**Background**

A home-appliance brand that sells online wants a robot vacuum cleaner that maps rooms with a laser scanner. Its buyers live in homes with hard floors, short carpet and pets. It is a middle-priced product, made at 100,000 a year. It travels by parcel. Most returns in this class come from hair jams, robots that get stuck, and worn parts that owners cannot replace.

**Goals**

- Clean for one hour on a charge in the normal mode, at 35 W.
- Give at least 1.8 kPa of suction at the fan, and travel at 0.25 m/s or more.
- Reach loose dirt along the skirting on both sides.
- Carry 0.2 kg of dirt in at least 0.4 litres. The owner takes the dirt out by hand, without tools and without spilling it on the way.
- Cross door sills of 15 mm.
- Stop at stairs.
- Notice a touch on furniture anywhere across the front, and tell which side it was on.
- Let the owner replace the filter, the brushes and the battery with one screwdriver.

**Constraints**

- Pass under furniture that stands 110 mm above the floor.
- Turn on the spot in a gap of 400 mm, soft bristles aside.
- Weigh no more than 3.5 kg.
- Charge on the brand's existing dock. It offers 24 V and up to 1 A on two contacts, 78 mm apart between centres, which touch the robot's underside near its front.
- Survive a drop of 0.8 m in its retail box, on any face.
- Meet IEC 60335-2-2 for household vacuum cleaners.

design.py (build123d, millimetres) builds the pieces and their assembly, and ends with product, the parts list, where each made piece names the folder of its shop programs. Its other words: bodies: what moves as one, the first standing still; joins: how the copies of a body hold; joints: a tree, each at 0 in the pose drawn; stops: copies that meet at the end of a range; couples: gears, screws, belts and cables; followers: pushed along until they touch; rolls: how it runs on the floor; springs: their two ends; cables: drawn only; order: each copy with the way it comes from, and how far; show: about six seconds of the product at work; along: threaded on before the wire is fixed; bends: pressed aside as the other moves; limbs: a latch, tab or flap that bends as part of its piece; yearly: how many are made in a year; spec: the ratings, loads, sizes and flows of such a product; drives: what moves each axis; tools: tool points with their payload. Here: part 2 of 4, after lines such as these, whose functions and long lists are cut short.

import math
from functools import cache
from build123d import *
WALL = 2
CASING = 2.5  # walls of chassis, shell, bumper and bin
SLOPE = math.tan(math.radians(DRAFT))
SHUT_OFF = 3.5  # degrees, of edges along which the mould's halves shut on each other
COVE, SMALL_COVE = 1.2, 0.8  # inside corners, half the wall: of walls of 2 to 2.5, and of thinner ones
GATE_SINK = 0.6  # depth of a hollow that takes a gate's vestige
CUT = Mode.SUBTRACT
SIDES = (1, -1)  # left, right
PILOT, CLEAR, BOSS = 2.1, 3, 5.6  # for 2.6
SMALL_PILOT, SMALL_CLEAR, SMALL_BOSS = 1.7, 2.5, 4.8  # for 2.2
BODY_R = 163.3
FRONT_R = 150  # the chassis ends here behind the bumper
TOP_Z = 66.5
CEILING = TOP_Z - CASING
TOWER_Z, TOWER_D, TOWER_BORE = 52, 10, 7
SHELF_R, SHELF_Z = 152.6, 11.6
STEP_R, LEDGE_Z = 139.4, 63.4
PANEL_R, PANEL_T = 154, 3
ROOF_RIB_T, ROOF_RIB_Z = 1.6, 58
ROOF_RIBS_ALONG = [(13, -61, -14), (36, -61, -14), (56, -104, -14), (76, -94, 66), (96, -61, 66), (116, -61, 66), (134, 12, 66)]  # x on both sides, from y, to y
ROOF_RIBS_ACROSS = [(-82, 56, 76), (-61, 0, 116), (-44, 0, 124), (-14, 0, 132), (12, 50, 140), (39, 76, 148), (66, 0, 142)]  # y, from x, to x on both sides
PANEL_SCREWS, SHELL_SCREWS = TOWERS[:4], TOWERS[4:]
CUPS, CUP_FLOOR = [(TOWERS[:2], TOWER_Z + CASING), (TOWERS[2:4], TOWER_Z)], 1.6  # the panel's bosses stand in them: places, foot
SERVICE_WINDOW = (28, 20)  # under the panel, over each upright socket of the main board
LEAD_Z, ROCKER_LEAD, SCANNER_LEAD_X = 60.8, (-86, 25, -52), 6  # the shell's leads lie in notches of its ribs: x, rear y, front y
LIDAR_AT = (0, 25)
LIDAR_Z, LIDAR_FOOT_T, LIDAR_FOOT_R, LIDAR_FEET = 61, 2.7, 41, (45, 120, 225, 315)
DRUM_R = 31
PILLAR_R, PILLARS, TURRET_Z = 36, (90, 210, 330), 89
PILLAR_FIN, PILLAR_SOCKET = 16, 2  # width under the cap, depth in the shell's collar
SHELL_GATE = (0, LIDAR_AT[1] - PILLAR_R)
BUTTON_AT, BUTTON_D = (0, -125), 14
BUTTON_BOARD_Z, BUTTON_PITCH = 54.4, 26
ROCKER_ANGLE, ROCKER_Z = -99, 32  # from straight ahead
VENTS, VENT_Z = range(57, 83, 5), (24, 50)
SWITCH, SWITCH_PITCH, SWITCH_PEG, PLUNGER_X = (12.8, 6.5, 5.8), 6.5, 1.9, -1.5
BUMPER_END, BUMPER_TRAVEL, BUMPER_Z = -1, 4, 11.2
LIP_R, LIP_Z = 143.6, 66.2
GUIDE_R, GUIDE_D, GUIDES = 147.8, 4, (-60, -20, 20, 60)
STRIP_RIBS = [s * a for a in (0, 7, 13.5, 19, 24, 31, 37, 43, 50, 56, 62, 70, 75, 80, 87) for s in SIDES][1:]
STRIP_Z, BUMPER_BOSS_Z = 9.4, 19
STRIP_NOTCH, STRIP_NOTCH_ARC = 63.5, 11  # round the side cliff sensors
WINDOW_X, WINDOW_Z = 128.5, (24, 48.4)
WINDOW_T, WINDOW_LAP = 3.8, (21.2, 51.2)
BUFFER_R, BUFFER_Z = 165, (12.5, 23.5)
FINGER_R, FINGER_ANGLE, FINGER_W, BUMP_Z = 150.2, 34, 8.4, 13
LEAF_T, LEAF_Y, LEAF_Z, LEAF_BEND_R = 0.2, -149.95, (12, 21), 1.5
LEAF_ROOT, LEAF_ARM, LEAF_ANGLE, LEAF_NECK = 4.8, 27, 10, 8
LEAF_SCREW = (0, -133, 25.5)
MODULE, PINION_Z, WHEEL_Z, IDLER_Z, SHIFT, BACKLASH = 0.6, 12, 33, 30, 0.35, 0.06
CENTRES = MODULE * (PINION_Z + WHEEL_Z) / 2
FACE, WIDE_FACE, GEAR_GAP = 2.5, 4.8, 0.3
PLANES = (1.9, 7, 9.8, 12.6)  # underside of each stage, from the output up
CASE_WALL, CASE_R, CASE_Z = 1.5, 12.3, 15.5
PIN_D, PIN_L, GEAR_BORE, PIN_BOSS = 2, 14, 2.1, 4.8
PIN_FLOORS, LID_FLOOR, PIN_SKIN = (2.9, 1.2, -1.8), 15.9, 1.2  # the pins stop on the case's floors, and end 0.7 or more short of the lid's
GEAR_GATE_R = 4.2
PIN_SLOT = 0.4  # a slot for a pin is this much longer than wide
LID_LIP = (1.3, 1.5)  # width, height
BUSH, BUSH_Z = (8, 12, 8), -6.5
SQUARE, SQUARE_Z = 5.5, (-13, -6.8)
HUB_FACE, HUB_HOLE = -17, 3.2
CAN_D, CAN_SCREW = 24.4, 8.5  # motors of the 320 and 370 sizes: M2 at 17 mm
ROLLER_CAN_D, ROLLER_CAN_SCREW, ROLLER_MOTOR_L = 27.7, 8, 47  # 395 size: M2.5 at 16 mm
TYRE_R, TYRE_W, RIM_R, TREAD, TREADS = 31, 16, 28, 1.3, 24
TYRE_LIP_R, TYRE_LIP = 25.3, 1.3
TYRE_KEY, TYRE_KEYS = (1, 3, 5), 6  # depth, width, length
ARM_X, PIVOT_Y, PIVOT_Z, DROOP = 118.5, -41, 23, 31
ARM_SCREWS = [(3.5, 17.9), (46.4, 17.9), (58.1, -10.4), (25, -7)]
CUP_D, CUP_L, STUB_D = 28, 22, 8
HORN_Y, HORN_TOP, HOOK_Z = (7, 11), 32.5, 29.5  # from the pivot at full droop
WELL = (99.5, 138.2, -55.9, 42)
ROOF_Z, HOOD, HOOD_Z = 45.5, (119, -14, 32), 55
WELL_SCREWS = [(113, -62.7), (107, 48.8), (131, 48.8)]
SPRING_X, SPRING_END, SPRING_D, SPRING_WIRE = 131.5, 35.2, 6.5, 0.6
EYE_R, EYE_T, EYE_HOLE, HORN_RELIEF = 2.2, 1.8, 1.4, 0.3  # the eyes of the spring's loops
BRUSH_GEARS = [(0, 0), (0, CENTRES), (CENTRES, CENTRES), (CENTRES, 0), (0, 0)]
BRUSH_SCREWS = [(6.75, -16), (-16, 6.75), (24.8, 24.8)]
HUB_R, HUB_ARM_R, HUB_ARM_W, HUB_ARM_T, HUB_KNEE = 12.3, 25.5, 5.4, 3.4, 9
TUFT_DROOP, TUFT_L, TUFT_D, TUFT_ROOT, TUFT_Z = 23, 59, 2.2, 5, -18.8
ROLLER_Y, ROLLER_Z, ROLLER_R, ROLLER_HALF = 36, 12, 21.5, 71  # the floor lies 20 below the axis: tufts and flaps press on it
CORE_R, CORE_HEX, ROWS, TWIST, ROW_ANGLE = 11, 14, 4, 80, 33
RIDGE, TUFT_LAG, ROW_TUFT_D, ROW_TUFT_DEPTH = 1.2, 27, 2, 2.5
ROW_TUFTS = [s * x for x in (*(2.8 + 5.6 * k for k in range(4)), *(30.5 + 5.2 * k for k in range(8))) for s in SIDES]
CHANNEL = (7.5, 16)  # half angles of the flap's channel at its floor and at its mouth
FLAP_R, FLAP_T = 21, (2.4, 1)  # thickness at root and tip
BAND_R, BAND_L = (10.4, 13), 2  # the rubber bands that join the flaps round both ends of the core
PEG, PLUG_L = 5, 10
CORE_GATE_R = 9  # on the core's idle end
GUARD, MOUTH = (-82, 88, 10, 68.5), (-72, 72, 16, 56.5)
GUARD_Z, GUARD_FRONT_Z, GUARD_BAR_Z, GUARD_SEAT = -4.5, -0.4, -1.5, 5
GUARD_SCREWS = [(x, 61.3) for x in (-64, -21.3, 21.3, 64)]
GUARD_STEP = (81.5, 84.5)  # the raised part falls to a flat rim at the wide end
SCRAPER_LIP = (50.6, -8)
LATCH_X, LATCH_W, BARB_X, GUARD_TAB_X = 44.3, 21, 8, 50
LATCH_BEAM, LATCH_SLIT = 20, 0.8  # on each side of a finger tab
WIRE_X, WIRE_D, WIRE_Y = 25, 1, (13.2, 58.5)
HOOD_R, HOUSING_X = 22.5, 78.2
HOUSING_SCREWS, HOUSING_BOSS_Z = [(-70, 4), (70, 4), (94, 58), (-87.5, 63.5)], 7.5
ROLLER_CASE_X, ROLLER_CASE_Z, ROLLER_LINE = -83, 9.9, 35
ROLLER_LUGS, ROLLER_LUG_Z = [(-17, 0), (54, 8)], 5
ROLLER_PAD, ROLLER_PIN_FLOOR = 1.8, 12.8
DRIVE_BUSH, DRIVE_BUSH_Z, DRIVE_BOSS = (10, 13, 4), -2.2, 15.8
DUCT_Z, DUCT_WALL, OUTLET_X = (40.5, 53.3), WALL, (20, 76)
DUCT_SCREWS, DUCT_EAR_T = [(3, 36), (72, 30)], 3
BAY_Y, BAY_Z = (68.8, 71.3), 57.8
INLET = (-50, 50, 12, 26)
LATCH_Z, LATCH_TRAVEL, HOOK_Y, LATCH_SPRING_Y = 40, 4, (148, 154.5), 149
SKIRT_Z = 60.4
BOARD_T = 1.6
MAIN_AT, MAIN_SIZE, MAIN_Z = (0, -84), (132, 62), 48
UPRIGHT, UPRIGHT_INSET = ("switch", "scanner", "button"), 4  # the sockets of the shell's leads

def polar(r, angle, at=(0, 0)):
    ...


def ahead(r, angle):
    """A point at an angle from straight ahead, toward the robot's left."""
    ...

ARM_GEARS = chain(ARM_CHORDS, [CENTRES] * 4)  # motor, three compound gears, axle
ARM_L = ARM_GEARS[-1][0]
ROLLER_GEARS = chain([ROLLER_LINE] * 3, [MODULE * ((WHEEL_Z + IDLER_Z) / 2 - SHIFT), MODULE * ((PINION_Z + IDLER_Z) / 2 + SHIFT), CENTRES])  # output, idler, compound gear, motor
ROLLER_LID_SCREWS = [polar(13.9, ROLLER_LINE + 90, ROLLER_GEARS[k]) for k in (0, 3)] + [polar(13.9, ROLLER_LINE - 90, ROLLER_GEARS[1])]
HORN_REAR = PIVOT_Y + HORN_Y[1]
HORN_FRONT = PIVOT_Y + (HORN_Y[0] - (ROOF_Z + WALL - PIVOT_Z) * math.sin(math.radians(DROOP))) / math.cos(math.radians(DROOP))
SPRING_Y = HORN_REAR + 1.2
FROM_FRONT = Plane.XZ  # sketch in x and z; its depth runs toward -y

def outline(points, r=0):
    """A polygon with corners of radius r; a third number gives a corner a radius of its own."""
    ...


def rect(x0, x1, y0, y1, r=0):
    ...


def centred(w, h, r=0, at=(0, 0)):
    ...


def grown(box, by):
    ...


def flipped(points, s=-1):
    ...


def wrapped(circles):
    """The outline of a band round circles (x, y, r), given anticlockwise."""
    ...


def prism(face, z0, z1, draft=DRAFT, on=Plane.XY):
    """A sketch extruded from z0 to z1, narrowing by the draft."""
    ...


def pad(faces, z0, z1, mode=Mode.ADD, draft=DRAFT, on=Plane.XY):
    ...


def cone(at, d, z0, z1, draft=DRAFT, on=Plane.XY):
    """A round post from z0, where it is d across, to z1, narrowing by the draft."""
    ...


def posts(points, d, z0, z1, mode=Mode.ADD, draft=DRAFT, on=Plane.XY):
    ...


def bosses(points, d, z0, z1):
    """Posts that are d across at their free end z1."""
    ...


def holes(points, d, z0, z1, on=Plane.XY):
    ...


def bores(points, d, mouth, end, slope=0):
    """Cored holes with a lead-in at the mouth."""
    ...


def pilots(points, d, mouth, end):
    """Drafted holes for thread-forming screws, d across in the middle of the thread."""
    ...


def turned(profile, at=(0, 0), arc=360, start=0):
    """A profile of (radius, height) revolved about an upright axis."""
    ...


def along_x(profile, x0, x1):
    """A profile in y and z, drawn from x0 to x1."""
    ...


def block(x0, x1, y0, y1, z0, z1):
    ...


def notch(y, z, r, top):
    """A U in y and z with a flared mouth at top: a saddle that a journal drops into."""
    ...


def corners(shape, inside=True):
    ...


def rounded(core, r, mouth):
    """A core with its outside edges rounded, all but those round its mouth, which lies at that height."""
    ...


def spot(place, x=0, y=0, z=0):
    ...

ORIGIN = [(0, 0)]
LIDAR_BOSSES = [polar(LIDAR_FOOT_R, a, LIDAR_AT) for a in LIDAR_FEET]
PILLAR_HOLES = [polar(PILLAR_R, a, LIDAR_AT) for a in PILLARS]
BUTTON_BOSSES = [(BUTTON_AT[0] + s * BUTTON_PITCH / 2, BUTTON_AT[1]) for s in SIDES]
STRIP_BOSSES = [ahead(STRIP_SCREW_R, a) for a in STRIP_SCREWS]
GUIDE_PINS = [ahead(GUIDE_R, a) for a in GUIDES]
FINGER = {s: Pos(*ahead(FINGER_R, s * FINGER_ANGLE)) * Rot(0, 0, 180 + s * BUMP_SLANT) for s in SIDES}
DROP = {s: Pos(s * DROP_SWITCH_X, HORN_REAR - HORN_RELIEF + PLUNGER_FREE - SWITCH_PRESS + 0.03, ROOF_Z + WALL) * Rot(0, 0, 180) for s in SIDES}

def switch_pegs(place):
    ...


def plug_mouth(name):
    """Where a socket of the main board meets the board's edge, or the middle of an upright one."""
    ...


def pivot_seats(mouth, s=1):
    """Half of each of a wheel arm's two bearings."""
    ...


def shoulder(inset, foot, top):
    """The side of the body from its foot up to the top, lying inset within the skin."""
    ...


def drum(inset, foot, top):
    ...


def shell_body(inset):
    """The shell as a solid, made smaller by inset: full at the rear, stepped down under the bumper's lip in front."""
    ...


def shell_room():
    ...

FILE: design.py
def vent_slots(s):
    on = Plane((0, 0, 0), (0, s, 0), (s, 0, 0))
    return [prism(rect(s * y - 1.5, s * y + 1.5, *VENT_Z, 1), 170, 128, on=on) for y in VENTS]


def rocker_hole():
    x, y = ahead(BODY_R - CASING / 2, ROCKER_ANGLE)
    return prism(centred(9, 13.6, 0, (y, ROCKER_Z)), x - 4, x + 4, on=Plane.YZ)  # cut-out of a 15 x 10.5 rocker switch


def service_windows():
    return [centred(*SERVICE_WINDOW, 3, spot(Pos(*MAIN_AT), *plug_mouth(name))) for name in UPRIGHT]


@cache
def make_shell():
    with BuildPart() as shell:
        add(shell_body(0))
        add(shell_room(), mode=CUT)
        # inside
        pad([centred(ROOF_RIB_T, y1 - y0, 0, (s * x, (y0 + y1) / 2)) for x, y0, y1 in ROOF_RIBS_ALONG for s in SIDES], CEILING + 0.5, ROOF_RIB_Z)
        pad([centred(x1 - x0 + 2, ROOF_RIB_T, 0, (s * (x0 + x1) / 2, y)) for y, x0, x1 in ROOF_RIBS_ACROSS for s in SIDES], CEILING + 0.5, ROOF_RIB_Z)
        x, rear, front = ROCKER_LEAD
        notches = [rect(-140, x, rear - 1, rear + 1), rect(x - 1, x + 1, front + 4, rear - 4), rect(x, -54, front - 1, front + 1), centred(3.4, 4, 0, (SCANNER_LEAD_X, -44))]
        pad(notches, ROOF_RIB_Z - 1, LEAD_Z + 1.8, CUT)
        pad(service_windows(), ROOF_RIB_Z - 1, TOP_Z + 1, CUT)
        for points, root in ((SHELL_SCREWS[:2], LEDGE_Z - 0.5), (SHELL_SCREWS[2:], CEILING + 0.5)):
            posts(points, 6.2, root, TOWER_Z)
            pilots(points, PILOT, TOWER_Z, LEDGE_Z - 1.7)
        posts(GUIDE_PINS, GUIDE_D, LEDGE_Z - 1, LIP_Z, draft=0)
        for points, foot in CUPS:
            posts(points, BOSS + 3.4, CEILING + 0.5, foot)
            posts(points, BOSS + 0.6, TOP_Z + 1, foot + CUP_FLOOR, CUT)
        posts(PILLAR_HOLES, BOSS + 2.8, TOP_Z - 0.5, TOP_Z + PILLAR_SOCKET)  # collars that take a blow on the turret off its screws
        posts([SHELL_GATE], 4.6, TOP_Z - 0.5, TOP_Z + PILLAR_SOCKET)  # the foot of the sprue
        posts(PILLAR_HOLES, BOSS + 0.25, TOP_Z + PILLAR_SOCKET + 0.1, TOP_Z, CUT)
        bosses(LIDAR_BOSSES, BOSS, CEILING + 1, LIDAR_Z)
        pilots(LIDAR_BOSSES, PILOT, LIDAR_Z, TOP_Z + 1)
        bosses(BUTTON_BOSSES, SMALL_BOSS, CEILING + 1, BUTTON_BOARD_Z + BOARD_T)
        pilots(BUTTON_BOSSES, SMALL_PILOT, BUTTON_BOARD_Z + BOARD_T, CEILING)
        pad([centred(1.6, 38, 0, (s * x, 98)) for x in (60, 95) for s in SIDES] + [rect(-14, 14, HOOK_Y[1], HOOK_Y[1] + 2)], CEILING + 0.5, SKIRT_Z)  # hold filter lid and bin down; catch of the latch, against which the seals push it
        holes(PANEL_SCREWS + PILLAR_HOLES, CLEAR, TOWER_Z - 1, TOP_Z + 1)
        holes([LIDAR_AT], 2 * DRUM_R + 1, ROOF_RIB_Z, TOP_Z + 1)
        holes([BUTTON_AT], BUTTON_D + 0.6, ROOF_RIB_Z, TOP_Z + 1)
        add([slot for s in SIDES for slot in vent_slots(s)] + [rocker_hole()], mode=CUT)
    return shell.part


@cache
def make_top_panel():
    top = TOP_Z + PANEL_T
    with BuildPart() as panel:
        add(turned([(0, TOP_Z), (PANEL_R, TOP_Z), (PANEL_R - 0.05, top, 1.5), (0, top)]))
        add(turned([(0, top - 1), (43, top - 1), (42.6, top + 2, 1), (0, top + 2)], LIDAR_AT))  # collar of the turret
        posts([LIDAR_AT], 81, top + 4, TOP_Z - 1, CUT)
        holes([BUTTON_AT], BUTTON_D + 0.5, TOP_Z - 1, top + 1)
        for points, foot in CUPS:
            bosses(points, BOSS, TOP_Z + 1, foot + CUP_FLOOR)
            pilots(points, PILOT, foot + CUP_FLOOR, TOP_Z + 0.5)
    return panel.part


@cache
def make_turret_cap():
    pillars = [polar(PILLAR_R, a) for a in PILLARS]
    with BuildPart() as cap:
        add(turned([(0, TURRET_Z), (40.2, TURRET_Z, 3), (40.3, TURRET_Z - 6), (37.9, TURRET_Z - 6), (37.7, TURRET_Z - CASING, 1), (0, TURRET_Z - CASING)]))
        bosses(pillars, BOSS, TURRET_Z - 1.5, TOP_Z)
        foot, root = TOP_Z + PILLAR_SOCKET + 0.5, TURRET_Z - CASING + 0.1
        band = turned([(PILLAR_R - 1.6, foot), (PILLAR_R - 0.1, foot), (PILLAR_R + 0.1, root), (PILLAR_R - 1.8, root)], arc=60, start=-30)
        fin = band & along_x([(-2, foot), (2, foot), (PILLAR_FIN / 2, root), (-PILLAR_FIN / 2, root)], 20, 45)  # widest where a blow bends the pillar most
        add([Rot(0, 0, a) * fin for a in PILLARS])
        pilots(pillars, PILOT, TOP_Z, TURRET_Z - 2.5)
    return cap.part


TACT_H, TACT_STEM = 5, 3.5
BUTTON_Z = BUTTON_BOARD_Z + BOARD_T + TACT_H
BUTTON_FLANGE = CEILING - 0.5 - BUTTON_Z  # clear of the shell, so that no tolerance holds the switch down


@cache
def make_button():
    r, top, flange = BUTTON_D / 2, TOP_Z + PANEL_T + 0.3 - BUTTON_Z, BUTTON_FLANGE
    with BuildPart() as button:
        add(turned([(0, top), (r - 0.1, top, 0.8), (r, flange), (r + 1.5, flange), (r + 1.5, flange - 1.2), (r - 1.5, flange - 1.2), (r - 1.6, top - 1.6),
                    (1.1, top - 1.6), (1, 0), (0, 0)]))
    return button.part


def window_tool(margin, reach=175):
    """The window's opening, which widens toward the inside."""
    return prism(rect(-WINDOW_X - 0.3 - margin, WINDOW_X + 0.3 + margin, WINDOW_Z[0] - 0.6 - margin, WINDOW_Z[1] + 0.6 + margin, 2.5), 80, reach, 0.5, FROM_FRONT)


def bumper_room(foot):
    """The bumper's inside; the lip's underside rises toward its edge by 3 degrees."""
    *wall, (r, _, corner) = shoulder(CASING, foot, LIP_Z)
    lip = lambda radius: LEDGE_Z + 0.35 + (FRONT_R - radius) * math.tan(math.radians(3))
    return turned([(0, foot), *wall, (r, lip(r), corner), (LIP_R - 1, lip(LIP_R - 1)), (0, lip(LIP_R - 1))], start=90)


def behind_bumper():
    """All that lies behind the bumper's two ends."""
    return prism(rect(-170, 170, BUMPER_END - 0.3, 175), 70, 5)


@cache
def make_bumper():
    with BuildPart() as bumper:
        add(drum(0, BUMPER_Z, LIP_Z))
        add(bumper_room(BUMPER_Z - 1), mode=CUT)
        holes(ORIGIN, 2 * LIP_R, 60, 70)
        add(behind_bumper(), mode=CUT)
        add(window_tool(0), mode=CUT)
        posts(STRIP_BOSSES, SMALL_BOSS + 0.3, BUMPER_BOSS_Z, BUMPER_Z)
        finger = [(FINGER_W / 2, 0), (FINGER_W / 2, WALL), (1.2, WALL), (1.2, 12)]
        add([FINGER[s] * prism(outline(finger + flipped(finger)[::-1]), BUMPER_BOSS_Z, SHELF_Z) for s in SIDES])  # press the switches, and land on the stops under them
        pilots(STRIP_BOSSES, SMALL_PILOT, BUMPER_Z, BUMPER_BOSS_Z - 1.2)
        # it floats on the shell's pins in diamond pockets, whose slopes centre it and turn a blow on the flank rearward
        half = BUMPER_TRAVEL / 2
        pad([wrapped([(*polar(half, 90 * k, (x, y - half)), GUIDE_D / 2 + 0.02) for k in range(4)]) for x, y in GUIDE_PINS], LEDGE_Z - 1, LIP_Z + 1, CUT, 0)
    return bumper.part


@cache
def make_window():
    with BuildPart() as window:
        add((drum(0, BUMPER_Z, LIP_Z) - drum(CASING + 0.6, BUMPER_Z - 1, LIP_Z)) & window_tool(-0.15))
        add((drum(CASING + 0.05, BUMPER_Z, LIP_Z) - drum(WINDOW_T, BUMPER_Z - 1, LIP_Z)) & prism(rect(-WINDOW_X - 2.5, WINDOW_X + 2.5, *WINDOW_LAP, 3), 80, 175, 0, FROM_FRONT))  # flange behind the bumper's wall
    return window.part


@cache
def make_buffer():
    z0, z1 = BUFFER_Z
    inner = [(shoulder(0, z, LIP_Z)[0][0] + 0.02, z) for z in (z1, z0)]
    with BuildPart() as buffer:
        add(turned([(BUFFER_R + 0.2, z0, 1), (BUFFER_R, z1, 1), *inner], arc=178.4, start=180.8))
    return buffer.part

@cache
def make_bumper_strip():
    r0, r1 = 155, BODY_R + 0.1
    with BuildPart() as strip:
        add(turned([(r0, BUMPER_Z), (r0 + 0.15, STRIP_Z - 2.2), (r0 + 1.6, STRIP_Z - 2.2), (r0 + 1.8, STRIP_Z), (r1 - 0.1, STRIP_Z, 1), (r1, BUMPER_Z)], arc=179, start=180.5))
        rib = prism(outline([(r0 + 1, STRIP_Z + 0.5), (r0 + 1, STRIP_Z - 1.9), (r0 + 2, STRIP_Z - 1.9), (r1 - 1.6, STRIP_Z + 0.1), (r1 - 1.6, STRIP_Z + 0.5)]), -0.55, 0.55, 0, FROM_FRONT)
        add([Rot(0, 0, a - 90) * rib for a in STRIP_RIBS])
        for s in SIDES:
            middle = s * STRIP_NOTCH - 90
            add(turned([(r0 + 1, STRIP_Z + 0.5), (r0 + 1, STRIP_Z - 2.2), (r0 + 2.2, STRIP_Z - 2.2), (r0 + 2.3, STRIP_Z + 0.5)], arc=STRIP_NOTCH_ARC + 1, start=middle - (STRIP_NOTCH_ARC + 1) / 2))
            add(turned([(r0 - 1, 0), (r0 + 1.2, 0), (r0 + 1, BUMPER_Z + 1), (r0 - 1, BUMPER_Z + 1)], arc=STRIP_NOTCH_ARC, start=middle - STRIP_NOTCH_ARC / 2), mode=CUT)
        holes(STRIP_BOSSES, SMALL_CLEAR, 0, 15)
    return strip.part


@cache
def make_leaf_spring():
    """Drawn about the middle of its rear face: two arms that lean forward, and a neck that folds back over its boss."""
    t, r, top = LEAF_T, LEAF_BEND_R, LEAF_SCREW[2]
    knee = LEAF_ROOT + t * math.tan(math.radians(LEAF_ANGLE / 2))
    front, rear = polar(LEAF_ARM, -LEAF_ANGLE, (LEAF_ROOT, -t)), polar(LEAF_ARM + knee - LEAF_ROOT, -LEAF_ANGLE, (knee, 0))
    arm = [(LEAF_ROOT, -t, r), front, rear, (knee, 0, r + t)]
    reach = LEAF_SCREW[1] - LEAF_Y
    with BuildPart() as leaf:
        pad(outline(arm + flipped(arm)[::-1]), *LEAF_Z, draft=0)
        add(along_x([(0, LEAF_Z[1] - 1), (0, top, r), (reach + 4, top), (reach + 4, top + t), (-t, top + t, r + t), (-t, LEAF_Z[1] - 1)], -LEAF_NECK / 2, LEAF_NECK / 2))
        holes([(0, reach)], CLEAR, top - 1, top + 1)
    return leaf.part


# ---------------------------------------------------------------- gears
@cache
def teeth(count, shift):
    """Involute teeth of 20 degrees, one of them on +x."""
    pressure, pitch = math.radians(20), MODULE * count / 2
    base, tip, root = pitch * math.cos(pressure), pitch + MODULE * (1 + shift) - 0.08 * (shift > 0), pitch - MODULE * (1.25 - shift)
    involute = lambda a: math.tan(a) - a
    half = lambda r: math.degrees((math.pi / 2 + 2 * shift * math.tan(pressure) - BACKLASH / MODULE) / count + involute(pressure) - involute(math.acos(min(1, base / r))))
    radii = (root, pitch + MODULE * shift / 2, tip)
    edges = []
    for k in range(count):
        at, step = 360 * k / count, 360 / count
        rise, fall = [polar(r, at - half(r)) for r in radii], [polar(r, at + half(r)) for r in radii[::-1]]
        edges += [Edge.make_three_point_arc(*rise), Edge.make_line(rise[-1], fall[0]), Edge.make_three_point_arc(*fall), Edge.make_line(fall[-1], polar(root, at + step - half(root)))]
    return Face(Wire(edges))


def gate_groove(face, way):
    """A ring in a gear's face, in which the gate's vestige runs clear."""
    mouth, floor = face - way * 0.1, face + way * GATE_SINK
    return turned([(GEAR_GATE_R - 1.3, mouth), (GEAR_GATE_R + 1.3, mouth), (GEAR_GATE_R + 0.9, floor), (GEAR_GATE_R - 0.9, floor)])


@cache
def make_pinion(shaft=2):
    with BuildPart() as pinion:
        pad(teeth(PINION_Z, SHIFT), 0, FACE + GEAR_GAP, draft=0)
        bores(ORIGIN, shaft - 0.05, 0, 4)
    return pinion.part


@cache
def make_compound_gear(pinion_face=FACE):
    """A wheel on z = 0 with its pinion below."""
    with BuildPart() as gear:
        pad(teeth(WHEEL_Z, -SHIFT), 0, FACE, draft=0)
        pad(teeth(PINION_Z, SHIFT), -pinion_face - GEAR_GAP, 0, draft=0)
        add(gate_groove(FACE, -1), mode=CUT)
        bores(ORIGIN, GEAR_BORE, FACE, -6)
    return gear.part


def web(z):
    """Cores out a wide gear from its face at z."""
    add(turned([(3.9, z + 0.1), (4, z - 2.3), (7, z - 2.3), (7.1, z + 0.1)]), mode=CUT)


@cache
def make_output_gear():
    """Gear, journal and square in one; one blind bore takes and stops the pin from above, another the hub's screw from below."""
    top = PLANES[0] + WIDE_FACE
    with BuildPart() as gear:
        pad(teeth(WHEEL_Z, -SHIFT), PLANES[0], top, draft=0)
        web(top)
        add(turned([(0, PLANES[0]), (5, PLANES[0]), (5, CASE_WALL + 0.1), (BUSH[0] / 2 - 0.05, CASE_WALL + 0.1), (BUSH[0] / 2 - 0.05, SQUARE_Z[1] + 0.3), (BUSH[0] / 2 - 0.4, SQUARE_Z[1]), (0, SQUARE_Z[1])]))
        pad(centred(SQUARE, SQUARE, 0.9), SQUARE_Z[1], SQUARE_Z[0])
        pilots(ORIGIN, 2.3, SQUARE_Z[0], -1.2)
        bores(ORIGIN, GEAR_BORE, top, 0.2)
    return gear.part


@cache
def make_idler():
    with BuildPart() as gear:
        pad(teeth(IDLER_Z, 0), 0, WIDE_FACE, draft=0)
        web(WIDE_FACE)
        add(gate_groove(0, 1), mode=CUT)
        bores(ORIGIN, GEAR_BORE, WIDE_FACE, -1)
    return gear.part


@cache
def make_roller_gear():
    top = PLANES[0] + WIDE_FACE
    with BuildPart() as gear:
        pad(teeth(WHEEL_Z, -SHIFT), PLANES[0], top, draft=0)
        add(turned([(4.9, top + 0.1), (5, top - 2.3), (7, top - 2.3), (7.1, top + 0.1)]), mode=CUT)
        r, end = DRIVE_BUSH[0] / 2 - 0.05, DRIVE_BUSH_Z
        add(turned([(0, end), (r - 0.3, end), (r, end + 0.3), (r, PLANES[0]), (0, PLANES[0])]))
        add(turned([(0, top), (2.8, top), (2.8, top + 0.2), (1.9, top + 0.2), (1.9, top + 4), (1.6, top + 4.3), (0, top + 4.3)]))
        pad(centred(PEG + 0.14, PEG + 0.14, 0.3), end - 0.1, 4.8, CUT)
        pad(centred(PEG + 0.8, PEG + 0.8, 0.9), end - 0.1, end + 0.7, CUT, 30)
    return gear.part


# ---------------------------------------------------------------- wheel module
def side_of(part, s, plane):
    return part if s > 0 else mirror(part, plane)


def slotted(profile, at, toward):
    """A turned hole, drawn out into a slot that points toward a place."""
    wall = profile[1:-1]
    slot = along_x(wall + flipped(wall)[::-1], -PIN_SLOT / 2, PIN_SLOT / 2) + [turned(profile, (s * PIN_SLOT / 2, 0), 180, -90 * s) for s in SIDES]
    return Pos(*at) * Rot(0, 0, math.degrees(math.atan2(toward[1] - at[1], toward[0] - at[0]))) * slot


def pin_seats(centres, ends, face, floors, fit, datum=None):
    """Posts from the face of a case or lid that set the gears' heights, each with a lead-in and a seat for its pin.
    If one place is the datum, the other seats are slots that point toward it."""
    for at, end, floor in zip(centres, ends, floors):
        way = math.copysign(1, end - face)
        land = floor + way * min(abs(end - floor) - 0.5, 6)  # the hole is drafted beyond its seat
        flare = fit / 2 + SLOPE * abs(end - land)
        add(cone(at, PIN_BOSS, face - way * 0.5, end))
        seat = [(0, floor), (fit / 2, floor), (fit / 2, land), (flare, end - way * 0.4), (flare + 0.5, end + way * 0.1), (0, end + way * 0.1)]
        add(turned(seat, at) if datum in (None, at) else slotted(seat, at, datum), mode=CUT)


def motor_seat(at, boss, pitch, thread, z, turn=0):
    holes([at], boss + 0.1, z - 1, z + 4)
    holes([polar(pitch, turn + a, at) for a in (0, 180)], thread + 0.3, z - 1, z + 4)


def bush_seat():
    posts(ORIGIN, BUSH[1] + 3.1, 0.5, BUSH_Z)


GEAR_FEET = (PLANES[2] - 0.15, PLANES[1] - 0.15, PLANES[0] - 0.15)  # of the first, second and third compound gear
GEAR_HEADS = [PLANES[k] + FACE + 0.15 for k in (3, 2, 1)]
PIN_PRESS, PIN_SLIP = PIN_D - 0.02, PIN_D + 0.05


def case_seats(centres):
    """All three pins are pressed into the case, so that each gear is stacked on its pin before the lid comes."""
    posts(centres[2:], PIN_BOSS, 0.5, PIN_FLOORS[2] - PIN_SKIN)
    pin_seats(centres, GEAR_FEET, CASE_WALL, PIN_FLOORS, PIN_PRESS)


def lid_seats(centres):
    """The middle pin locates the lid; the outer two go into slots, which take up the two mouldings' shrinkage. The first goes right through."""
    pin_seats(centres, GEAR_HEADS, CASE_Z, (CASE_Z + CASE_WALL + 1, LID_FLOOR, LID_FLOOR), PIN_SLIP, centres[1])


def lid_lip(shape, face, gap):
    """A tapered lip that locates a lid in its case; it is left out in the gap, where a gear runs near."""
    width, height = LID_LIP
    add(prism(shape(CASE_WALL), face, face - height, 8) - [prism(shape(CASE_WALL + width), face - 2 * height, face + 1, 0), prism(gap, face - 2 * height, face + 1, 0)])


def arm_outline(inset=0):
    return wrapped([(*p, CASE_R - inset) for p in ARM_GEARS[::-1]])


EYE_FOOT = SPRING_X - ARM_X - EYE_T / 2


def eye_core():
    """The room under the horn's eye."""
    relief = prism(rect(HORN_Y[1] - HORN_RELIEF, 30, 0, 50), 0, EYE_FOOT)
    return Rot(0, 0, DROOP) * (relief & prism(rect(0, HORN_Y[1] + 5, HOOK_Z - 4, HOOK_Z + EYE_R + 0.05), EYE_FOOT, 0, -SHUT_OFF))


@cache
def make_arm(s=1):
    eye = (SPRING_Y - PIVOT_Y - 0.15, HOOK_Z)
    horn = [prism(rect(*HORN_Y, 10, HORN_TOP, 1), 0, CASE_Z, 0.5), prism(wrapped([(HORN_Y[1] - 1.5, HOOK_Z, EYE_R), (*eye, EYE_R)]), EYE_FOOT, EYE_FOOT + EYE_T, 0)]
    with BuildPart() as arm:
        pad(arm_outline(-0.1), 0, CASE_Z)
        add([Rot(0, 0, DROOP) * solid for solid in horn])  # horn with an eye for the spring's loop
        add([eye_core(), Rot(0, 0, DROOP) * cone(eye, EYE_HOLE, EYE_FOOT - 1, CASE_Z, 0)], mode=CUT)
        posts(ARM_SCREWS[:3], SMALL_BOSS + 0.4, 0, CASE_Z)
        # the motor's cup is the inner pivot; its two lugs locate the arm sideways
        posts(ORIGIN, CUP_D + 0.3, 0, -CUP_L)
        posts(ORIGIN, CUP_D + 0.3, 0, 1.5)
        add(rounded(prism(arm_outline(CASE_WALL - 0.1), CASE_Z + 0.01, CASE_WALL), SMALL_COVE, CASE_Z), mode=CUT)
        holes([(0, -CAN_SCREW)], 4.3, CASE_WALL, CASE_WALL + 1)  # seat of the motor screw that stands near the wall
        pad(centred(2.4, CUP_D + 3.4), 0, WELL[0] - ARM_X + 0.3)
        add(rounded(cone((0, 0), CAN_D + 0.8, -CUP_L - 0.1, 0), SMALL_COVE, -CUP_L - 0.1), mode=CUT)
        posts([ARM_GEARS[-1]], BUSH[1] + 3.1, 0, BUSH_Z)
        fillet(corners(arm.part).filter_by(lambda e: e.is_closed), SMALL_COVE)  # root of the bush's boss
        bosses(ARM_SCREWS[3:], SMALL_BOSS, 1, CASE_Z)
        bores([ARM_GEARS[-1]], BUSH[1] - 0.06, BUSH_Z, CASE_WALL + 0.5)
        motor_seat(ARM_GEARS[0], 6.4, CAN_SCREW, 2, 0, 90)
        case_seats(ARM_GEARS[1:4])
        pilots(ARM_SCREWS, SMALL_PILOT, CASE_Z, 2)
    return side_of(arm.part, s, Plane.XZ)


@cache
def make_arm_lid(s=1):
    top = CASE_Z + CASE_WALL
    shoulder_z = WELL[1] - ARM_X - 0.4
    with BuildPart() as lid:
        pad(arm_outline(0.05), CASE_Z, top, draft=0)
        posts(ARM_SCREWS[:3], SMALL_BOSS + 0.2, CASE_Z, top, draft=0)
        add(turned([(0, top), (5.5, top), (5.4, shoulder_z), (STUB_D / 2, shoulder_z), (STUB_D / 2 - 0.05, shoulder_z + 3), (STUB_D / 2 - 0.4, shoulder_z + 3.4), (0, shoulder_z + 3.4)]))  # outer pivot
        posts(ORIGIN, 5, CASE_Z - 0.1, shoulder_z + 2, CUT)
        lid_lip(arm_outline, CASE_Z, rect(-1, ARM_L + 1, -30, 30))
        lid_seats(ARM_GEARS[1:4])
        pin_seats(ARM_GEARS[4:], [PLANES[0] + WIDE_FACE + 0.15], CASE_Z, [LID_FLOOR], PIN_PRESS)
        holes(ARM_SCREWS, SMALL_CLEAR, CASE_Z - 1, top + 1)
    return side_of(lid.part, s, Plane.XZ)


def hub_socket(pierced=True):
    """The square socket and screw hole of a hub on the output gear."""
    pad(centred(SQUARE + 0.15, SQUARE + 0.15, 0.8), SQUARE_Z[1] + 0.1, SQUARE_Z[0], CUT)
    if pierced:
        holes(ORIGIN, HUB_HOLE, HUB_FACE, SQUARE_Z[0] + 1)


@cache
def make_wheel_hub():
    low, high = HUB_FACE + TYRE_LIP, HUB_FACE + TYRE_W - TYRE_LIP
    with BuildPart() as hub:
        add(turned([(0, HUB_FACE), (TYRE_LIP_R - 0.1, HUB_FACE, 0.6), (TYRE_LIP_R - 0.1, low), (RIM_R - 0.06, low), (RIM_R, low + 4), (RIM_R, high - 4), (RIM_R - 0.06, high), (RIM_R - 2.1, high),
                    (RIM_R - 2.3, low + 2, COVE), (TYRE_LIP_R - 2, low + 2, 2), (TYRE_LIP_R - 3, HUB_FACE + CASING, COVE), (5.4, HUB_FACE + CASING, COVE), (5.2, SQUARE_Z[1] - 0.1), (0, SQUARE_Z[1] - 0.1)]))
        with PolarLocations(0, 6):
            pad(rect(5, RIM_R - 1, -0.75, 0.75), HUB_FACE + 1.5, HUB_FACE + 9)  # ribs
        fillet(corners(hub.part).filter_by(lambda e: low + 0.1 < e.center().Z < HUB_FACE + 8.9), SMALL_COVE)
        depth, width, length = TYRE_KEY
        for edge, s in zip((low, high), SIDES):
            with PolarLocations(0, TYRE_KEYS):
                pad(rect(RIM_R - depth - 0.05, RIM_R + 1, -width / 2 - 0.05, width / 2 + 0.05), edge - s * 0.01, edge + s * (length + 0.1), CUT)  # take the tyre's keys
        add(turned([(20, HUB_FACE - 0.1), (20.3, HUB_FACE + 0.4), (21, HUB_FACE + 0.4), (21.3, HUB_FACE - 0.1)]), mode=CUT)
        hub_socket()
        posts(ORIGIN, 7, HUB_FACE - 0.1, SQUARE_Z[0] - CASE_WALL, CUT, 3)
    return hub.part


@cache
def make_tyre():
    w, lip = TYRE_W / 2, TYRE_W / 2 - TYRE_LIP
    path = [(-w - 1, 0), (-4.4, 0), (0, 3.4), (4.4, 0), (w + 1, 0)]
    groove = outline([(v - 2.6, u) for u, v in path] + [(v - 0.8, u) for u, v in path[::-1]])
    with BuildPart() as tyre:
        add(turned([(TYRE_LIP_R, -w), (TYRE_R - 0.7, -w), (TYRE_R, -w + 1.2), (TYRE_R, w - 1.2), (TYRE_R - 0.7, w), (TYRE_LIP_R, w), (TYRE_LIP_R, lip), (RIM_R - 0.04, lip), (RIM_R - 0.04, -lip), (TYRE_LIP_R, -lip)]))
        depth, width, length = TYRE_KEY
        for s in SIDES:
            with PolarLocations(0, TYRE_KEYS):
                pad(rect(RIM_R - depth, RIM_R + 0.5, -width / 2, width / 2), s * (lip + 0.1), s * (lip - length))  # keys
        with PolarLocations(0, TREADS):
            pad(groove, TYRE_R - TREAD, TYRE_R + 1, CUT, 0, Plane.YZ)
        add([turned([(TYRE_R - 0.5, s * 4.4 - 0.3), (TYRE_R + 1, s * 4.4 - 0.6), (TYRE_R + 1, s * 4.4 + 0.6), (TYRE_R - 0.5, s * 4.4 + 0.3)]) for s in SIDES], mode=CUT)
    return tyre.part


EYE = (SPRING_END + 0.15, PIVOT_Z + HOOK_Z)  # takes the spring's rear loop


def housing_body(inset):
    """The wheel housing as a solid, made smaller by inset."""
    x0, x1, y0, y1 = grown(WELL, WALL - inset)
    foot, roof, top = PIVOT_Z - bool(inset), ROOF_Z + WALL - inset, HOOD_Z + WALL - inset
    edge = 1.5 * WALL - inset  # half a wall inside, and one wall more outside
    with BuildPart() as body:
        add(block(x0 - 15, x1 + 5, y0 - 5, y1 + 5, foot, roof))
        pad(rect(*grown((x0 - 5, *HOOD), WALL - inset), edge + 0.5), roof - 1, top)
        fillet(corners(body.part), WALL / 2 + inset)
        pad(outline([(x0, y0), (x1, y0, 5 - inset), (x1, y1), (x0, y1)], edge + 0.5), foot, top + 1, Mode.INTERSECT)
    return rounded(body.part, edge, foot)


def housing_core():
    """The housing's inside and its bearing seats."""
    leaning = prism(rect(WELL[0] - 3.9, WELL[1] + 3.9, -80, 0), PIVOT_Z - 2, ROOF_Z, SHUT_OFF)
    return [housing_body(WALL), *[seat & leaning for seat in pivot_seats(PIVOT_Z - 1)]]


@cache
def make_wheel_housing(s=1):
    roof = ROOF_Z + WALL
    with BuildPart() as housing:
        add(housing_body(0))
        pad([centred(7, 9, 2.5, (x, y - math.copysign(1, y))) for x, y in WELL_SCREWS], PIVOT_Z, PIVOT_Z + WALL, draft=0)
        pad(rect(SPRING_X - 2, SPRING_X + 2, EYE[0] + 3.5, WELL[3] + 1.5), roof - 3, EYE[1] + EYE_R + 0.3)
        add(along_x(wrapped([(*EYE, EYE_R), (EYE[0] + 4.5, EYE[1], EYE_R)]), SPRING_X - EYE_T / 2, SPRING_X + EYE_T / 2))
        holes([EYE], EYE_HOLE, SPRING_X - 2, SPRING_X + 2, Plane.YZ)
        add(housing_core(), mode=CUT)
        holes(WELL_SCREWS, CLEAR, PIVOT_Z - 1, PIVOT_Z + 3)
        pad(rect(ARM_X - 0.6, ARM_X + CASE_Z + 0.6, HORN_FRONT, HORN_REAR), ROOF_Z - 0.5, roof + 1, CUT, 0)  # its ends stop the horn
        pad(rect(SPRING_X - 2.6, ARM_X + CASE_Z + 0.6, HORN_REAR - 1, HORN_REAR + 4), ROOF_Z - 0.5, roof + 1, CUT, 0)  # lets the horn's eye through
        posts(switch_pegs(DROP[1]), SWITCH_PEG, roof - 1, roof + 3, draft=0)
    return side_of(housing.part, s, Plane.YZ)


@cache
def make_coil(d, wire, length):
    with BuildPart() as coil:
        posts(ORIGIN, d, 0, length, draft=0)
        holes(ORIGIN, d - 2 * wire, 0, length)
    return coil.part


# ---------------------------------------------------------------- side brush
def brush_outline(inset=0):
    return wrapped([(*p, CASE_R - inset) for p in BRUSH_GEARS[:0:-1]])


def brush_ears(z0, z1):
    middle = (CENTRES / 2, CENTRES / 2)
    pad([wrapped([(x, y, 3.2), ((x + middle[0]) / 2, (y + middle[1]) / 2, 5)]) for x, y in BRUSH_SCREWS], z0, z1, draft=0)


@cache
def make_brush_case():
    with BuildPart() as case:
        pad(brush_outline(-0.1), CASE_Z, 0)
        brush_ears(CASE_Z - WALL, CASE_Z)
        add(rounded(prism(brush_outline(CASE_WALL - 0.1), CASE_Z + 0.01, CASE_WALL), SMALL_COVE, CASE_Z), mode=CUT)
        bush_seat()
        bores(ORIGIN, BUSH[1] - 0.06, BUSH_Z, CASE_WALL + 0.5)
        case_seats(BRUSH_GEARS[1:4])
        holes(BRUSH_SCREWS, CLEAR, CASE_Z - 3, CASE_Z + 1)
    return case.part


@cache
def make_brush_lid():
    with BuildPart() as lid:
        pad(brush_outline(-0.1), CASE_Z, CASE_Z + CASE_WALL, draft=0)
        brush_ears(CASE_Z, CASE_Z + CASE_WALL)
        lid_lip(brush_outline, CASE_Z, rect(-30, CENTRES + 1, -3, 30))
        lid_seats(BRUSH_GEARS[1:4])
        motor_seat(BRUSH_GEARS[0], 6.4, CAN_SCREW, 2, CASE_Z)
        holes(BRUSH_SCREWS, CLEAR, CASE_Z - 1, CASE_Z + 3)
    return lid.part


HUB_TOP = SQUARE_Z[1] - 0.7
TUFT = [Rot(0, 0, 120 * k) * Pos(HUB_ARM_R, 0, TUFT_Z) * Rot(0, 90 + TUFT_DROOP, 0) for k in range(3)]  # where each tuft leaves its arm


def hub_arm(half):
    """An arm's side view, half its thickness above and below its middle line."""
    knee = polar(HUB_KNEE, 180 - TUFT_DROOP, (HUB_ARM_R, TUFT_Z))
    ends = [polar(s * half, 90 - TUFT_DROOP, (HUB_ARM_R, TUFT_Z)) for s in SIDES]
    lean = half * math.tan(math.radians(TUFT_DROOP / 2))
    return [(5, HUB_TOP - 0.1), (HUB_R + 0.05, HUB_TOP - 0.1), (HUB_R + 0.15, knee[1] + half, 0.5), (knee[0] + lean, knee[1] + half, 10), *ends, (knee[0] - lean, knee[1] - half, 8), (5, knee[1] - half)]


def hub_arm_plan(reach):
    grow = (HUB_TOP - TUFT_Z) * math.tan(math.radians(SHUT_OFF))
    return prism(rect(*grown((0, reach, -HUB_ARM_W / 2 + 0.2, HUB_ARM_W / 2 - 0.2), grow)), HUB_TOP, HUB_FACE - 4, SHUT_OFF)


@cache
def make_brush_hub(drilled=True):
    with BuildPart() as hub:
        add(turned([(0, HUB_FACE), (HUB_R - 1, HUB_FACE, 6.5), (HUB_R, HUB_TOP), (0, HUB_TOP)]))
        with PolarLocations(0, 3):
            add(prism(outline(hub_arm(HUB_ARM_T / 2)), -5, 5, 0, FROM_FRONT) & hub_arm_plan(40))
        add(turned([(5.4, HUB_TOP + 0.1), (5.6, HUB_FACE + 2), (HUB_R - 2.8, HUB_FACE + 2.6, 2.5), (HUB_R - 1.7, HUB_TOP + 0.1)]), mode=CUT)
        hub_socket(drilled)
        pad(centred(6.2, 6.2, 0.4), HUB_FACE - 0.1, SQUARE_Z[0] - CASE_WALL, CUT, 2)
        if drilled:
            add([place * cone((0, 0), TUFT_D, -TUFT_ROOT, 1, 0) for place in TUFT], mode=CUT)
    return hub.part


@cache
def make_felt_washer():
    with BuildPart() as washer:
        posts(ORIGIN, 15, 0, 1, draft=0)
        holes(ORIGIN, BUSH[0] + 0.2, 0, 1)
    return washer.part


@cache
def make_side_tuft():
    """A bundle of nylon bristles that fans out along z."""
    strands = [(0, 0)] + [polar(0.78, 60 * k) for k in range(6)] + [polar(1.52, 30 * k + 15) for k in range(12)]
    with BuildPart() as tuft:
        add(turned([(0, -TUFT_ROOT), (TUFT_D / 2 + 0.01, -TUFT_ROOT), (TUFT_D / 2 + 0.01, 0.2), (1.8, 1), (2.05, 12), (0, 12)]))
        for k, (x, y) in enumerate(strands):
            add(Solid.make_cylinder(0.36, TUFT_L - 11.5 - k % 4, Plane((x, y, 11.5), z_dir=(x * 0.025, y * 0.05, 1))))
    return tuft.part


# ---------------------------------------------------------------- roller
def twisted(face, z0, z1):
    """A section drawn along the roller with its twist; the section is given as it lies in the middle."""
    rate = -TWIST / (2 * ROLLER_HALF)
    return Solid.extrude_linear_with_rotation(Pos(0, 0, z0) * Rot(0, 0, rate * z0) * face, (0, 0, z0), (0, 0, z1 - z0), rate * (z1 - z0))


def row_tuft(row, z):
    return Rot(0, 0, 360 * row / ROWS + TUFT_LAG - TWIST * z / (2 * ROLLER_HALF)) * Pos(CORE_R + RIDGE, 0, z) * Rot(0, 90, 0)


def hexagon(across):
    return outline([polar(across / math.sqrt(3), 60 * k) for k in range(6)])


BLADE_HALF = ROLLER_HALF - BAND_L


def core_row(a):
    """A quarter of the core's section: the flap's channel between a low ridge and the ridge that carries the tufts."""
    floor, mouth = CHANNEL
    steps = [(CORE_R, -29), (CORE_R + RIDGE, -20), (CORE_R + RIDGE, -mouth), (CORE_R, -floor), (CORE_R, floor), (CORE_R + RIDGE, mouth), (CORE_R + RIDGE, 37), (CORE_R, 46)]
    return [polar(r, a + b) for r, b in steps]


def blade(a):
    """The free side of a flap's section, from one lip of its channel to the other."""
    half = [(CORE_R + RIDGE + 0.3, FLAP_T[0] / 2), (FLAP_R, FLAP_T[1] / 2)]
    return [spot(Rot(0, 0, a), x, y)[:2] for x, y in [(x, -y) for x, y in half] + half[::-1]]


def bands(bore):
    return [turned([(bore, s * BLADE_HALF), (BAND_R[1], s * BLADE_HALF), (BAND_R[1], s * ROLLER_HALF), (bore, s * ROLLER_HALF)]) for s in SIDES]


def wire_notches():
    return [turned([(13.5, s * WIRE_X - 1.6), (25, s * WIRE_X - 2), (25, s * WIRE_X + 2), (13.5, s * WIRE_X + 1.6)], start=45) for s in SIDES]


@cache
def make_roller_core(drilled=True):
    """Along z."""
    with BuildPart() as core:
        add(twisted(outline([p for row in range(ROWS) for p in core_row(360 * row / ROWS)]), -BLADE_HALF, BLADE_HALF))
        posts(ORIGIN, 2 * BAND_R[0], -ROLLER_HALF, ROLLER_HALF, draft=0)
        add([prism(hexagon(CORE_HEX), s * (ROLLER_HALF + 0.01), s, 0.5) for s in SIDES], mode=CUT)
        if drilled:
            add([row_tuft(row, z) * cone((0, 0), ROW_TUFT_D, -ROW_TUFT_DEPTH, 1, 0) for row in range(ROWS) for z in ROW_TUFTS], mode=CUT)
    return core.part


@cache
def make_flap():
    """All four blades and both bands are moulded over the core in one shot; each blade's foot fills its channel."""
    with BuildPart() as flap:
        add(bands(BAND_R[0]))
        add([twisted(outline(blade(a) + core_row(a)[5:1:-1]), -BLADE_HALF, BLADE_HALF) for a in range(0, 360, 360 // ROWS)])
        add(wire_notches(), mode=CUT)  # pass the guard's wires
    return flap.part


@cache
def make_row_tuft():
    with BuildPart() as tuft:
        posts(ORIGIN, ROW_TUFT_D + 0.02, -ROW_TUFT_DEPTH, 0.2, draft=0)
        with BuildSketch(Plane.XY.offset(0.2)):
            Rectangle(2.4, 2.1)
        with BuildSketch(Plane.XY.offset(ROLLER_R - CORE_R - RIDGE - 0.1)):
            Rectangle(4.8, 2.4)
        loft(ruled=True)
    return tuft.part


def roller_end(flange):
    """A plug in the core's hexagon, with a flange that keeps hair from the bearing. It lies on z = 0 and points away along z."""
    pad(hexagon(CORE_HEX + 0.06), 0, -PLUG_L, draft=0.5)
    add(turned([(0, 0), (CORE_R + 2, 0), (CORE_R + 2 - SLOPE * flange, flange), (CORE_R + 0.6, flange), (CORE_R + 0.5, 1.8), (0, 1.8)]))


@cache
def make_drive_end():
    tip = DRIVE_BUSH_Z - ROLLER_CASE_X - ROLLER_HALF
    with BuildPart() as end:
        roller_end(5)
        posts(ORIGIN, 7.6, 1, tip - 0.3)
        pad(centred(PEG, PEG, 0.4), tip - 0.3, tip + 4.3)
        posts(ORIGIN, 10, -PLUG_L - 0.1, 0, CUT)
        posts(ORIGIN, 3.6, -0.1, tip - 2, CUT)
        posts(ORIGIN, 1.8, tip - 2.1, tip + 2.5, CUT)
    return end.part


@cache
def make_idle_end():
    with BuildPart() as end:
        roller_end(1.9)
        add(turned([(3, 0), (3.1, -PLUG_L - 0.1), (5.2, -PLUG_L - 0.1), (5.1, 0)]), mode=CUT)
        bores(ORIGIN, 2.95, 1.8, -PLUG_L + 2)
        with PolarLocations(CORE_GATE_R, 6, 30):
            posts(ORIGIN, 3, -0.1, 0.7, CUT, 5)  # one of them takes the vestige of the core's gate, whichever way the hexagon goes in
    return end.part


CAP_X, CAP_W = (ROLLER_HALF + 2.2, 82), 10


@cache
def make_bearing_cap():
    with BuildPart() as cap:
        pad(centred(CAP_W, CAP_W, 2), 0, CAP_X[1] - CAP_X[0])
        bores(ORIGIN, 5.94, 0, 4)
        holes(ORIGIN, 4, 3, CAP_X[1] - CAP_X[0] - 1.2)
    return cap.part


def hood(inset, foot):
    """The section of the roller's tunnel and throat, lying inset within its outside."""
    r, rear = HOOD_R + WALL - inset, BAY_Y[0] - 0.05 + bool(inset)
    return outline([(ROLLER_Y - r - 0.2, foot), (rear, foot), (rear, ROLLER_Z + r - 3.5), (ROLLER_Y + 14, ROLLER_Z + r), (ROLLER_Y - r + 0.1, ROLLER_Z + r, r - 1)])


def hood_body(inset):
    foot, x = GUARD_SEAT - bool(inset), HOUSING_X + WALL - inset
    seat = rect(HOUSING_X - 3, CAP_X[1] + 5.6 + WALL - inset, ROLLER_Y - CAP_W / 2 - 0.3 - WALL + inset, ROLLER_Y + CAP_W / 2 + 0.3 + WALL - inset)
    tunnel = (along_x(hood(inset, foot), -90, 90) & prism(rect(-x - 0.3, x + 0.3, 0, 80), foot, 40)).solid()
    ends = corners(tunnel, False).filter_by(lambda e: abs(e.center().X) > 70 and e.center().Z > foot + 1 and e.center().Y < BAY_Y[0] - 1)
    seat = prism(seat, foot, ROLLER_Z + CAP_W / 2 + 0.1 + WALL - inset)
    back = seat.edges().filter_by(lambda e: e.center().X > CAP_X[1] + 4 and e.center().Z > foot + 1)
    return tunnel.fillet(1.5 * WALL - inset, ends) + seat.fillet(1, back)


def shaft_notch():
    return along_x(notch(ROLLER_Y, ROLLER_Z, 4.3, GUARD_SEAT - 1), -85, -70)


@cache
def make_roller_housing():
    top, crest = GUARD_SEAT + WALL, ROLLER_Z + HOOD_R
    with BuildPart() as housing:
        add(hood_body(0))
        fillet(corners(housing.part), 1)
        pad(rect(-95, 95, 0, BAY_Y[0] - 0.05), GUARD_SEAT, top, draft=0)
        fillet(corners(housing.part).filter_by(lambda e: abs(e.center().Z - top) < 0.01), SMALL_COVE)
        pad(rect(GUARD[0] + 0.5, GUARD[1] + 2, GUARD[2] - 2, 80), 0, crest + 5, Mode.INTERSECT, 0)  # the flange
        pad([wrapped([(x, y, 3.4), (x * 0.85, y + 8 * (y < ROLLER_Y) - 1, 3.4)]) for x, y in HOUSING_SCREWS], GUARD_SEAT, top, draft=0)
        posts(HOUSING_SCREWS, BOSS + 3.6, GUARD_SEAT, HOUSING_BOSS_Z + WALL)  # cups that locate it on the chassis's bosses
        posts(HOUSING_SCREWS, BOSS + 0.5, GUARD_SEAT - 0.1, HOUSING_BOSS_Z, CUT)
        bosses(DUCT_SCREWS, BOSS, crest - 2, DUCT_Z[0])
        add(hood_body(WALL), mode=CUT)
        add(shaft_notch(), mode=CUT)
        pad(centred(4, DRIVE_BOSS + 0.6, 0, (ROLLER_CASE_X + 0.4, ROLLER_Y)), GUARD_SEAT - 1, top + 1, CUT, 0)  # passes the gearbox's bearing
        holes(HOUSING_SCREWS, CLEAR, 0, HOUSING_BOSS_Z + WALL + 1)
        pilots(DUCT_SCREWS, PILOT, DUCT_Z[0], crest + 0.5)
    return housing.part


def roller_case_outline(inset=0):
    return wrapped([(*ROLLER_GEARS[k], CASE_R - inset) for k in (0, 3)])


def lug_holes(reach=30):
    return [cone((x, ROLLER_LUG_Z), CLEAR, -y + 0.5, -y - reach, 0, FROM_FRONT) for x, y in ROLLER_LUGS]


@cache
def make_roller_case():
    (rear_x, rear_y), (front_x, front_y) = ROLLER_LUGS
    with BuildPart() as case:
        pad(roller_case_outline(-0.1), 0, ROLLER_CASE_Z)
        posts(ROLLER_LID_SCREWS, SMALL_BOSS + 0.3, 0, ROLLER_CASE_Z)
        pad([rect(rear_x - 4, -10, rear_y - 0.05, rear_y + WALL), rect(28, front_x + 4, front_y - 0.05, front_y + WALL)], 0, ROLLER_CASE_Z - 0.5)
        pad(outline([(30, front_y + 1), (front_x + 4, front_y + 1), (47, 28)]), 0, CASE_WALL, draft=0)
        add(rounded(prism(roller_case_outline(CASE_WALL - 0.1), ROLLER_CASE_Z + 0.01, CASE_WALL), SMALL_COVE, ROLLER_CASE_Z), mode=CUT)
        posts(ORIGIN, DRIVE_BOSS, 0, DRIVE_BUSH_Z)
        pad(wrapped([(*ROLLER_GEARS[1], 3.2), (*ROLLER_GEARS[3], CASE_R - 0.8)]), 0, -ROLLER_PAD)  # deepens the pins' seats and carries the motor
        bores(ORIGIN, DRIVE_BUSH[1] - 0.06, DRIVE_BUSH_Z, 3)
        motor_seat(ROLLER_GEARS[3], 10, ROLLER_CAN_SCREW, 2.5, -ROLLER_PAD, ROLLER_LINE + 90)
        pin_seats(ROLLER_GEARS[1:3], [GEAR_FEET[2]] * 2, CASE_WALL, [-ROLLER_PAD - 1] * 2, PIN_SLIP)
        pilots(ROLLER_LID_SCREWS, SMALL_PILOT, ROLLER_CASE_Z, 1.5)
        add(lug_holes(3), mode=CUT)
    return case.part


@cache
def make_roller_lid():
    """It carries the pins: the gears are stacked in it, and the case closes over them."""
    top = ROLLER_CASE_Z + CASE_WALL
    with BuildPart() as lid:
        pad(roller_case_outline(), ROLLER_CASE_Z, top, draft=0)
        posts(ROLLER_LID_SCREWS, SMALL_BOSS + 0.2, ROLLER_CASE_Z, top, draft=0)
        posts(ORIGIN, 11, top - 0.5, PLANES[1])
        posts(ORIGIN, 11, top - 0.5, top + 2)
        posts(ROLLER_GEARS[1:3], PIN_BOSS, top - 0.5, ROLLER_PIN_FLOOR + PIN_SKIN)
        lid_lip(roller_case_outline, ROLLER_CASE_Z, Rot(0, 0, ROLLER_LINE) * rect(-1, math.hypot(*ROLLER_GEARS[3]) + 1, -30, 30))
        bores(ORIGIN, 7.94, PLANES[1], PLANES[1] + 4)
        holes(ORIGIN, 5, PLANES[1], top + 3)
        posts([ROLLER_GEARS[1]], 4.3, top - 0.5, PLANES[1] - 0.15)
        bores([ROLLER_GEARS[1]], PIN_PRESS, PLANES[1] - 0.15, ROLLER_PIN_FLOOR)
        pin_seats([ROLLER_GEARS[2]], [GEAR_HEADS[2]], ROLLER_CASE_Z, [ROLLER_PIN_FLOOR], PIN_PRESS)
        holes(ROLLER_LID_SCREWS, SMALL_CLEAR, ROLLER_CASE_Z - 1, top + 1)
    return lid.part


def guard_below(lift):
    """All that lies below the guard's underside, raised by lift."""
    front, (x0, x1) = GUARD_FRONT_Z + lift, (x - 0.4 * lift for x in GUARD_STEP)
    rim = prism(outline([(x0, -30), (x0, GUARD_Z + lift - 0.1), (x1, front), (120, front), (120, -30)]), -100, 20, 0, FROM_FRONT)
    return along_x([(-20, front), (21, front, 8), (36, GUARD_Z + lift, 20), (100, GUARD_Z + lift), (100, -30), (-20, -30)], -120, 120) + rim


def latch_slits(foot=GUARD_BAR_Z):
    ends = [sorted(s * LATCH_X + t * (LATCH_W / 2 + reach) for reach in (0, LATCH_BEAM)) for s in SIDES for t in SIDES]
    return [block(*x, GUARD[3] - 1.8, GUARD[3] + 1, foot, GUARD_BAR_Z + LATCH_SLIT) for x in ends]

@cache
def make_guard():
    x0, x1, y0, y1 = GUARD
    top = GUARD_SEAT - 0.1
    with BuildPart() as guard:
        pad(rect(x0, x1, y0, y1 - 0.05, 2.5), -6, top, draft=0.5)
        add(prism(rect(*grown(GUARD, -1.7), 1), top + 0.1, -6) - guard_below(GUARD_BAR_Z - GUARD_Z), mode=CUT)
        pad(rect(CAP_X[0] + 3, CAP_X[1] + 1, ROLLER_Y - 1, ROLLER_Y + 1), -3, ROLLER_Z - CAP_W / 2 - 0.1)  # carries the bearing cap
        pad(rect(CAP_X[1] + 0.2, CAP_X[1] + 2.2, ROLLER_Y - 4, ROLLER_Y + 2), -3, ROLLER_Z + 2)  # keeps the roller's peg engaged
        posts([(s * WIRE_X, WIRE_Y[0]) for s in SIDES], 3.6, 1, top - 0.1)
        add(guard_below(0), mode=CUT)
        pad(centred(5, 11, 0, (x0, ROLLER_Y)), top + 1, ROLLER_Z - DRIVE_BOSS / 2 - 0.5, CUT, 0)  # passes the gearbox's bearing
        pad(rect(*MOUTH, 1), -6, 4, CUT)
        # each latch is a beam of the rear wall, slit free of the floor, with a finger tab and two barbs
        pad([centred(LATCH_W + 2 * LATCH_BEAM, 2.2, 0, (s * LATCH_X, y1 - 2.6)) for s in SIDES], top + 1, GUARD_BAR_Z, CUT)
        add(latch_slits(), mode=CUT)
        pad([centred(LATCH_W + 2, 2.1, 0, (s * LATCH_X, y1 - 2.6)) for s in SIDES], GUARD_BAR_Z + 1, -6, CUT, 0)  # the tab's travel and its stop
        pad([centred(1, 4, 0, (s * LATCH_X + t * (LATCH_W + 1) / 2, y1 - 1)) for s in SIDES for t in SIDES], GUARD_BAR_Z + 0.1, -6, CUT, 0)
        add([along_x([(y1 - 1.2, GUARD_Z), (y1 + 2.6, GUARD_Z), (y1 + 2.8, GUARD_Z + 2.2), (y1 - 1.2, GUARD_Z + 2.2)], s * LATCH_X - LATCH_W / 2, s * LATCH_X + LATCH_W / 2) for s in SIDES])
        add([along_x([(y1 - 1, 3.1), (y1 + 0.85, 3.1), (y1 + 0.85, 3.5), (y1 - 0.3, top), (y1 - 1, top)], s * LATCH_X + t * BARB_X - 1.2, s * LATCH_X + t * BARB_X + 1.2) for s in SIDES for t in SIDES])
        add([block(s * GUARD_TAB_X - 5, s * GUARD_TAB_X + 5, y0 - 2.4, y0 + 1, 2.2, 3.5) for s in SIDES])  # front tabs
        holes(GUARD_SCREWS, SMALL_CLEAR, -6, 0)
        holes(GUARD_SCREWS, 4.6, -6, GUARD_Z + 1.7)
        holes([(s * WIRE_X, y) for s in SIDES for y in WIRE_Y], WIRE_D + 0.08, -6, top + 1)
        add([cone((s * WIRE_X, y), 2.6, z - 0.2, z + 1.2, 30) for s in SIDES for y, z in zip(WIRE_Y, (GUARD_FRONT_Z, GUARD_Z))], mode=CUT)  # room for the wires' bends
    return guard.part


WIRE_PATH = [(WIRE_Y[0], 4), (WIRE_Y[0], -1.05), (ROLLER_Y - 2, GUARD_Z - 0.6), (WIRE_Y[1], GUARD_Z - 0.6), (WIRE_Y[1], GUARD_BAR_Z - 0.1)]
WIRE_BENDS = (1.4, 40, 1.4)


@cache
def make_guard_wire():
    with BuildPart() as wire:
        with BuildLine(Plane.YZ) as path:
            FilletPolyline(*WIRE_PATH, radius=WIRE_BENDS)
        with BuildSketch(Plane((0, *WIRE_PATH[0]))):
            Circle(WIRE_D / 2)
        sweep(path=path.wire())
    return wire.part


SCRAPER_Z = GUARD_BAR_Z + 1.2


@cache
def make_scraper():
    y, (lip_y, lip_z) = MOUTH[3], SCRAPER_LIP
    with BuildPart() as scraper:
        add(along_x([(64.8, GUARD_BAR_Z), (64.8, SCRAPER_Z), (y - 1.4, SCRAPER_Z), (lip_y - 0.45, lip_z + 0.2), (lip_y + 0.45, lip_z - 0.2), (y - 0.7, GUARD_BAR_Z)], MOUTH[0] + 0.6, MOUTH[1] - 0.6))
        holes(GUARD_SCREWS, SMALL_BOSS + 0.2, -3, 1)  # pass the ramp's bosses
        add([block(s * WIRE_X - 1, s * WIRE_X + 1, 45, y - 2, -9, 1) for s in SIDES], mode=CUT)
    return scraper.part


RAMP_Y = (MOUTH[3] + 0.2, GUARD[3] - 1)


def ramp_below():
    """All that lies under the middle of the ramp's wall."""
    y, rear = RAMP_Y
    return along_x([(0, SCRAPER_Z), (y + 0.8, SCRAPER_Z), (y + 1.9, 6.4), (rear - 0.1, INLET[2] - 1), (120, INLET[2] - 1), (120, -40), (0, -40)], -120, 120)
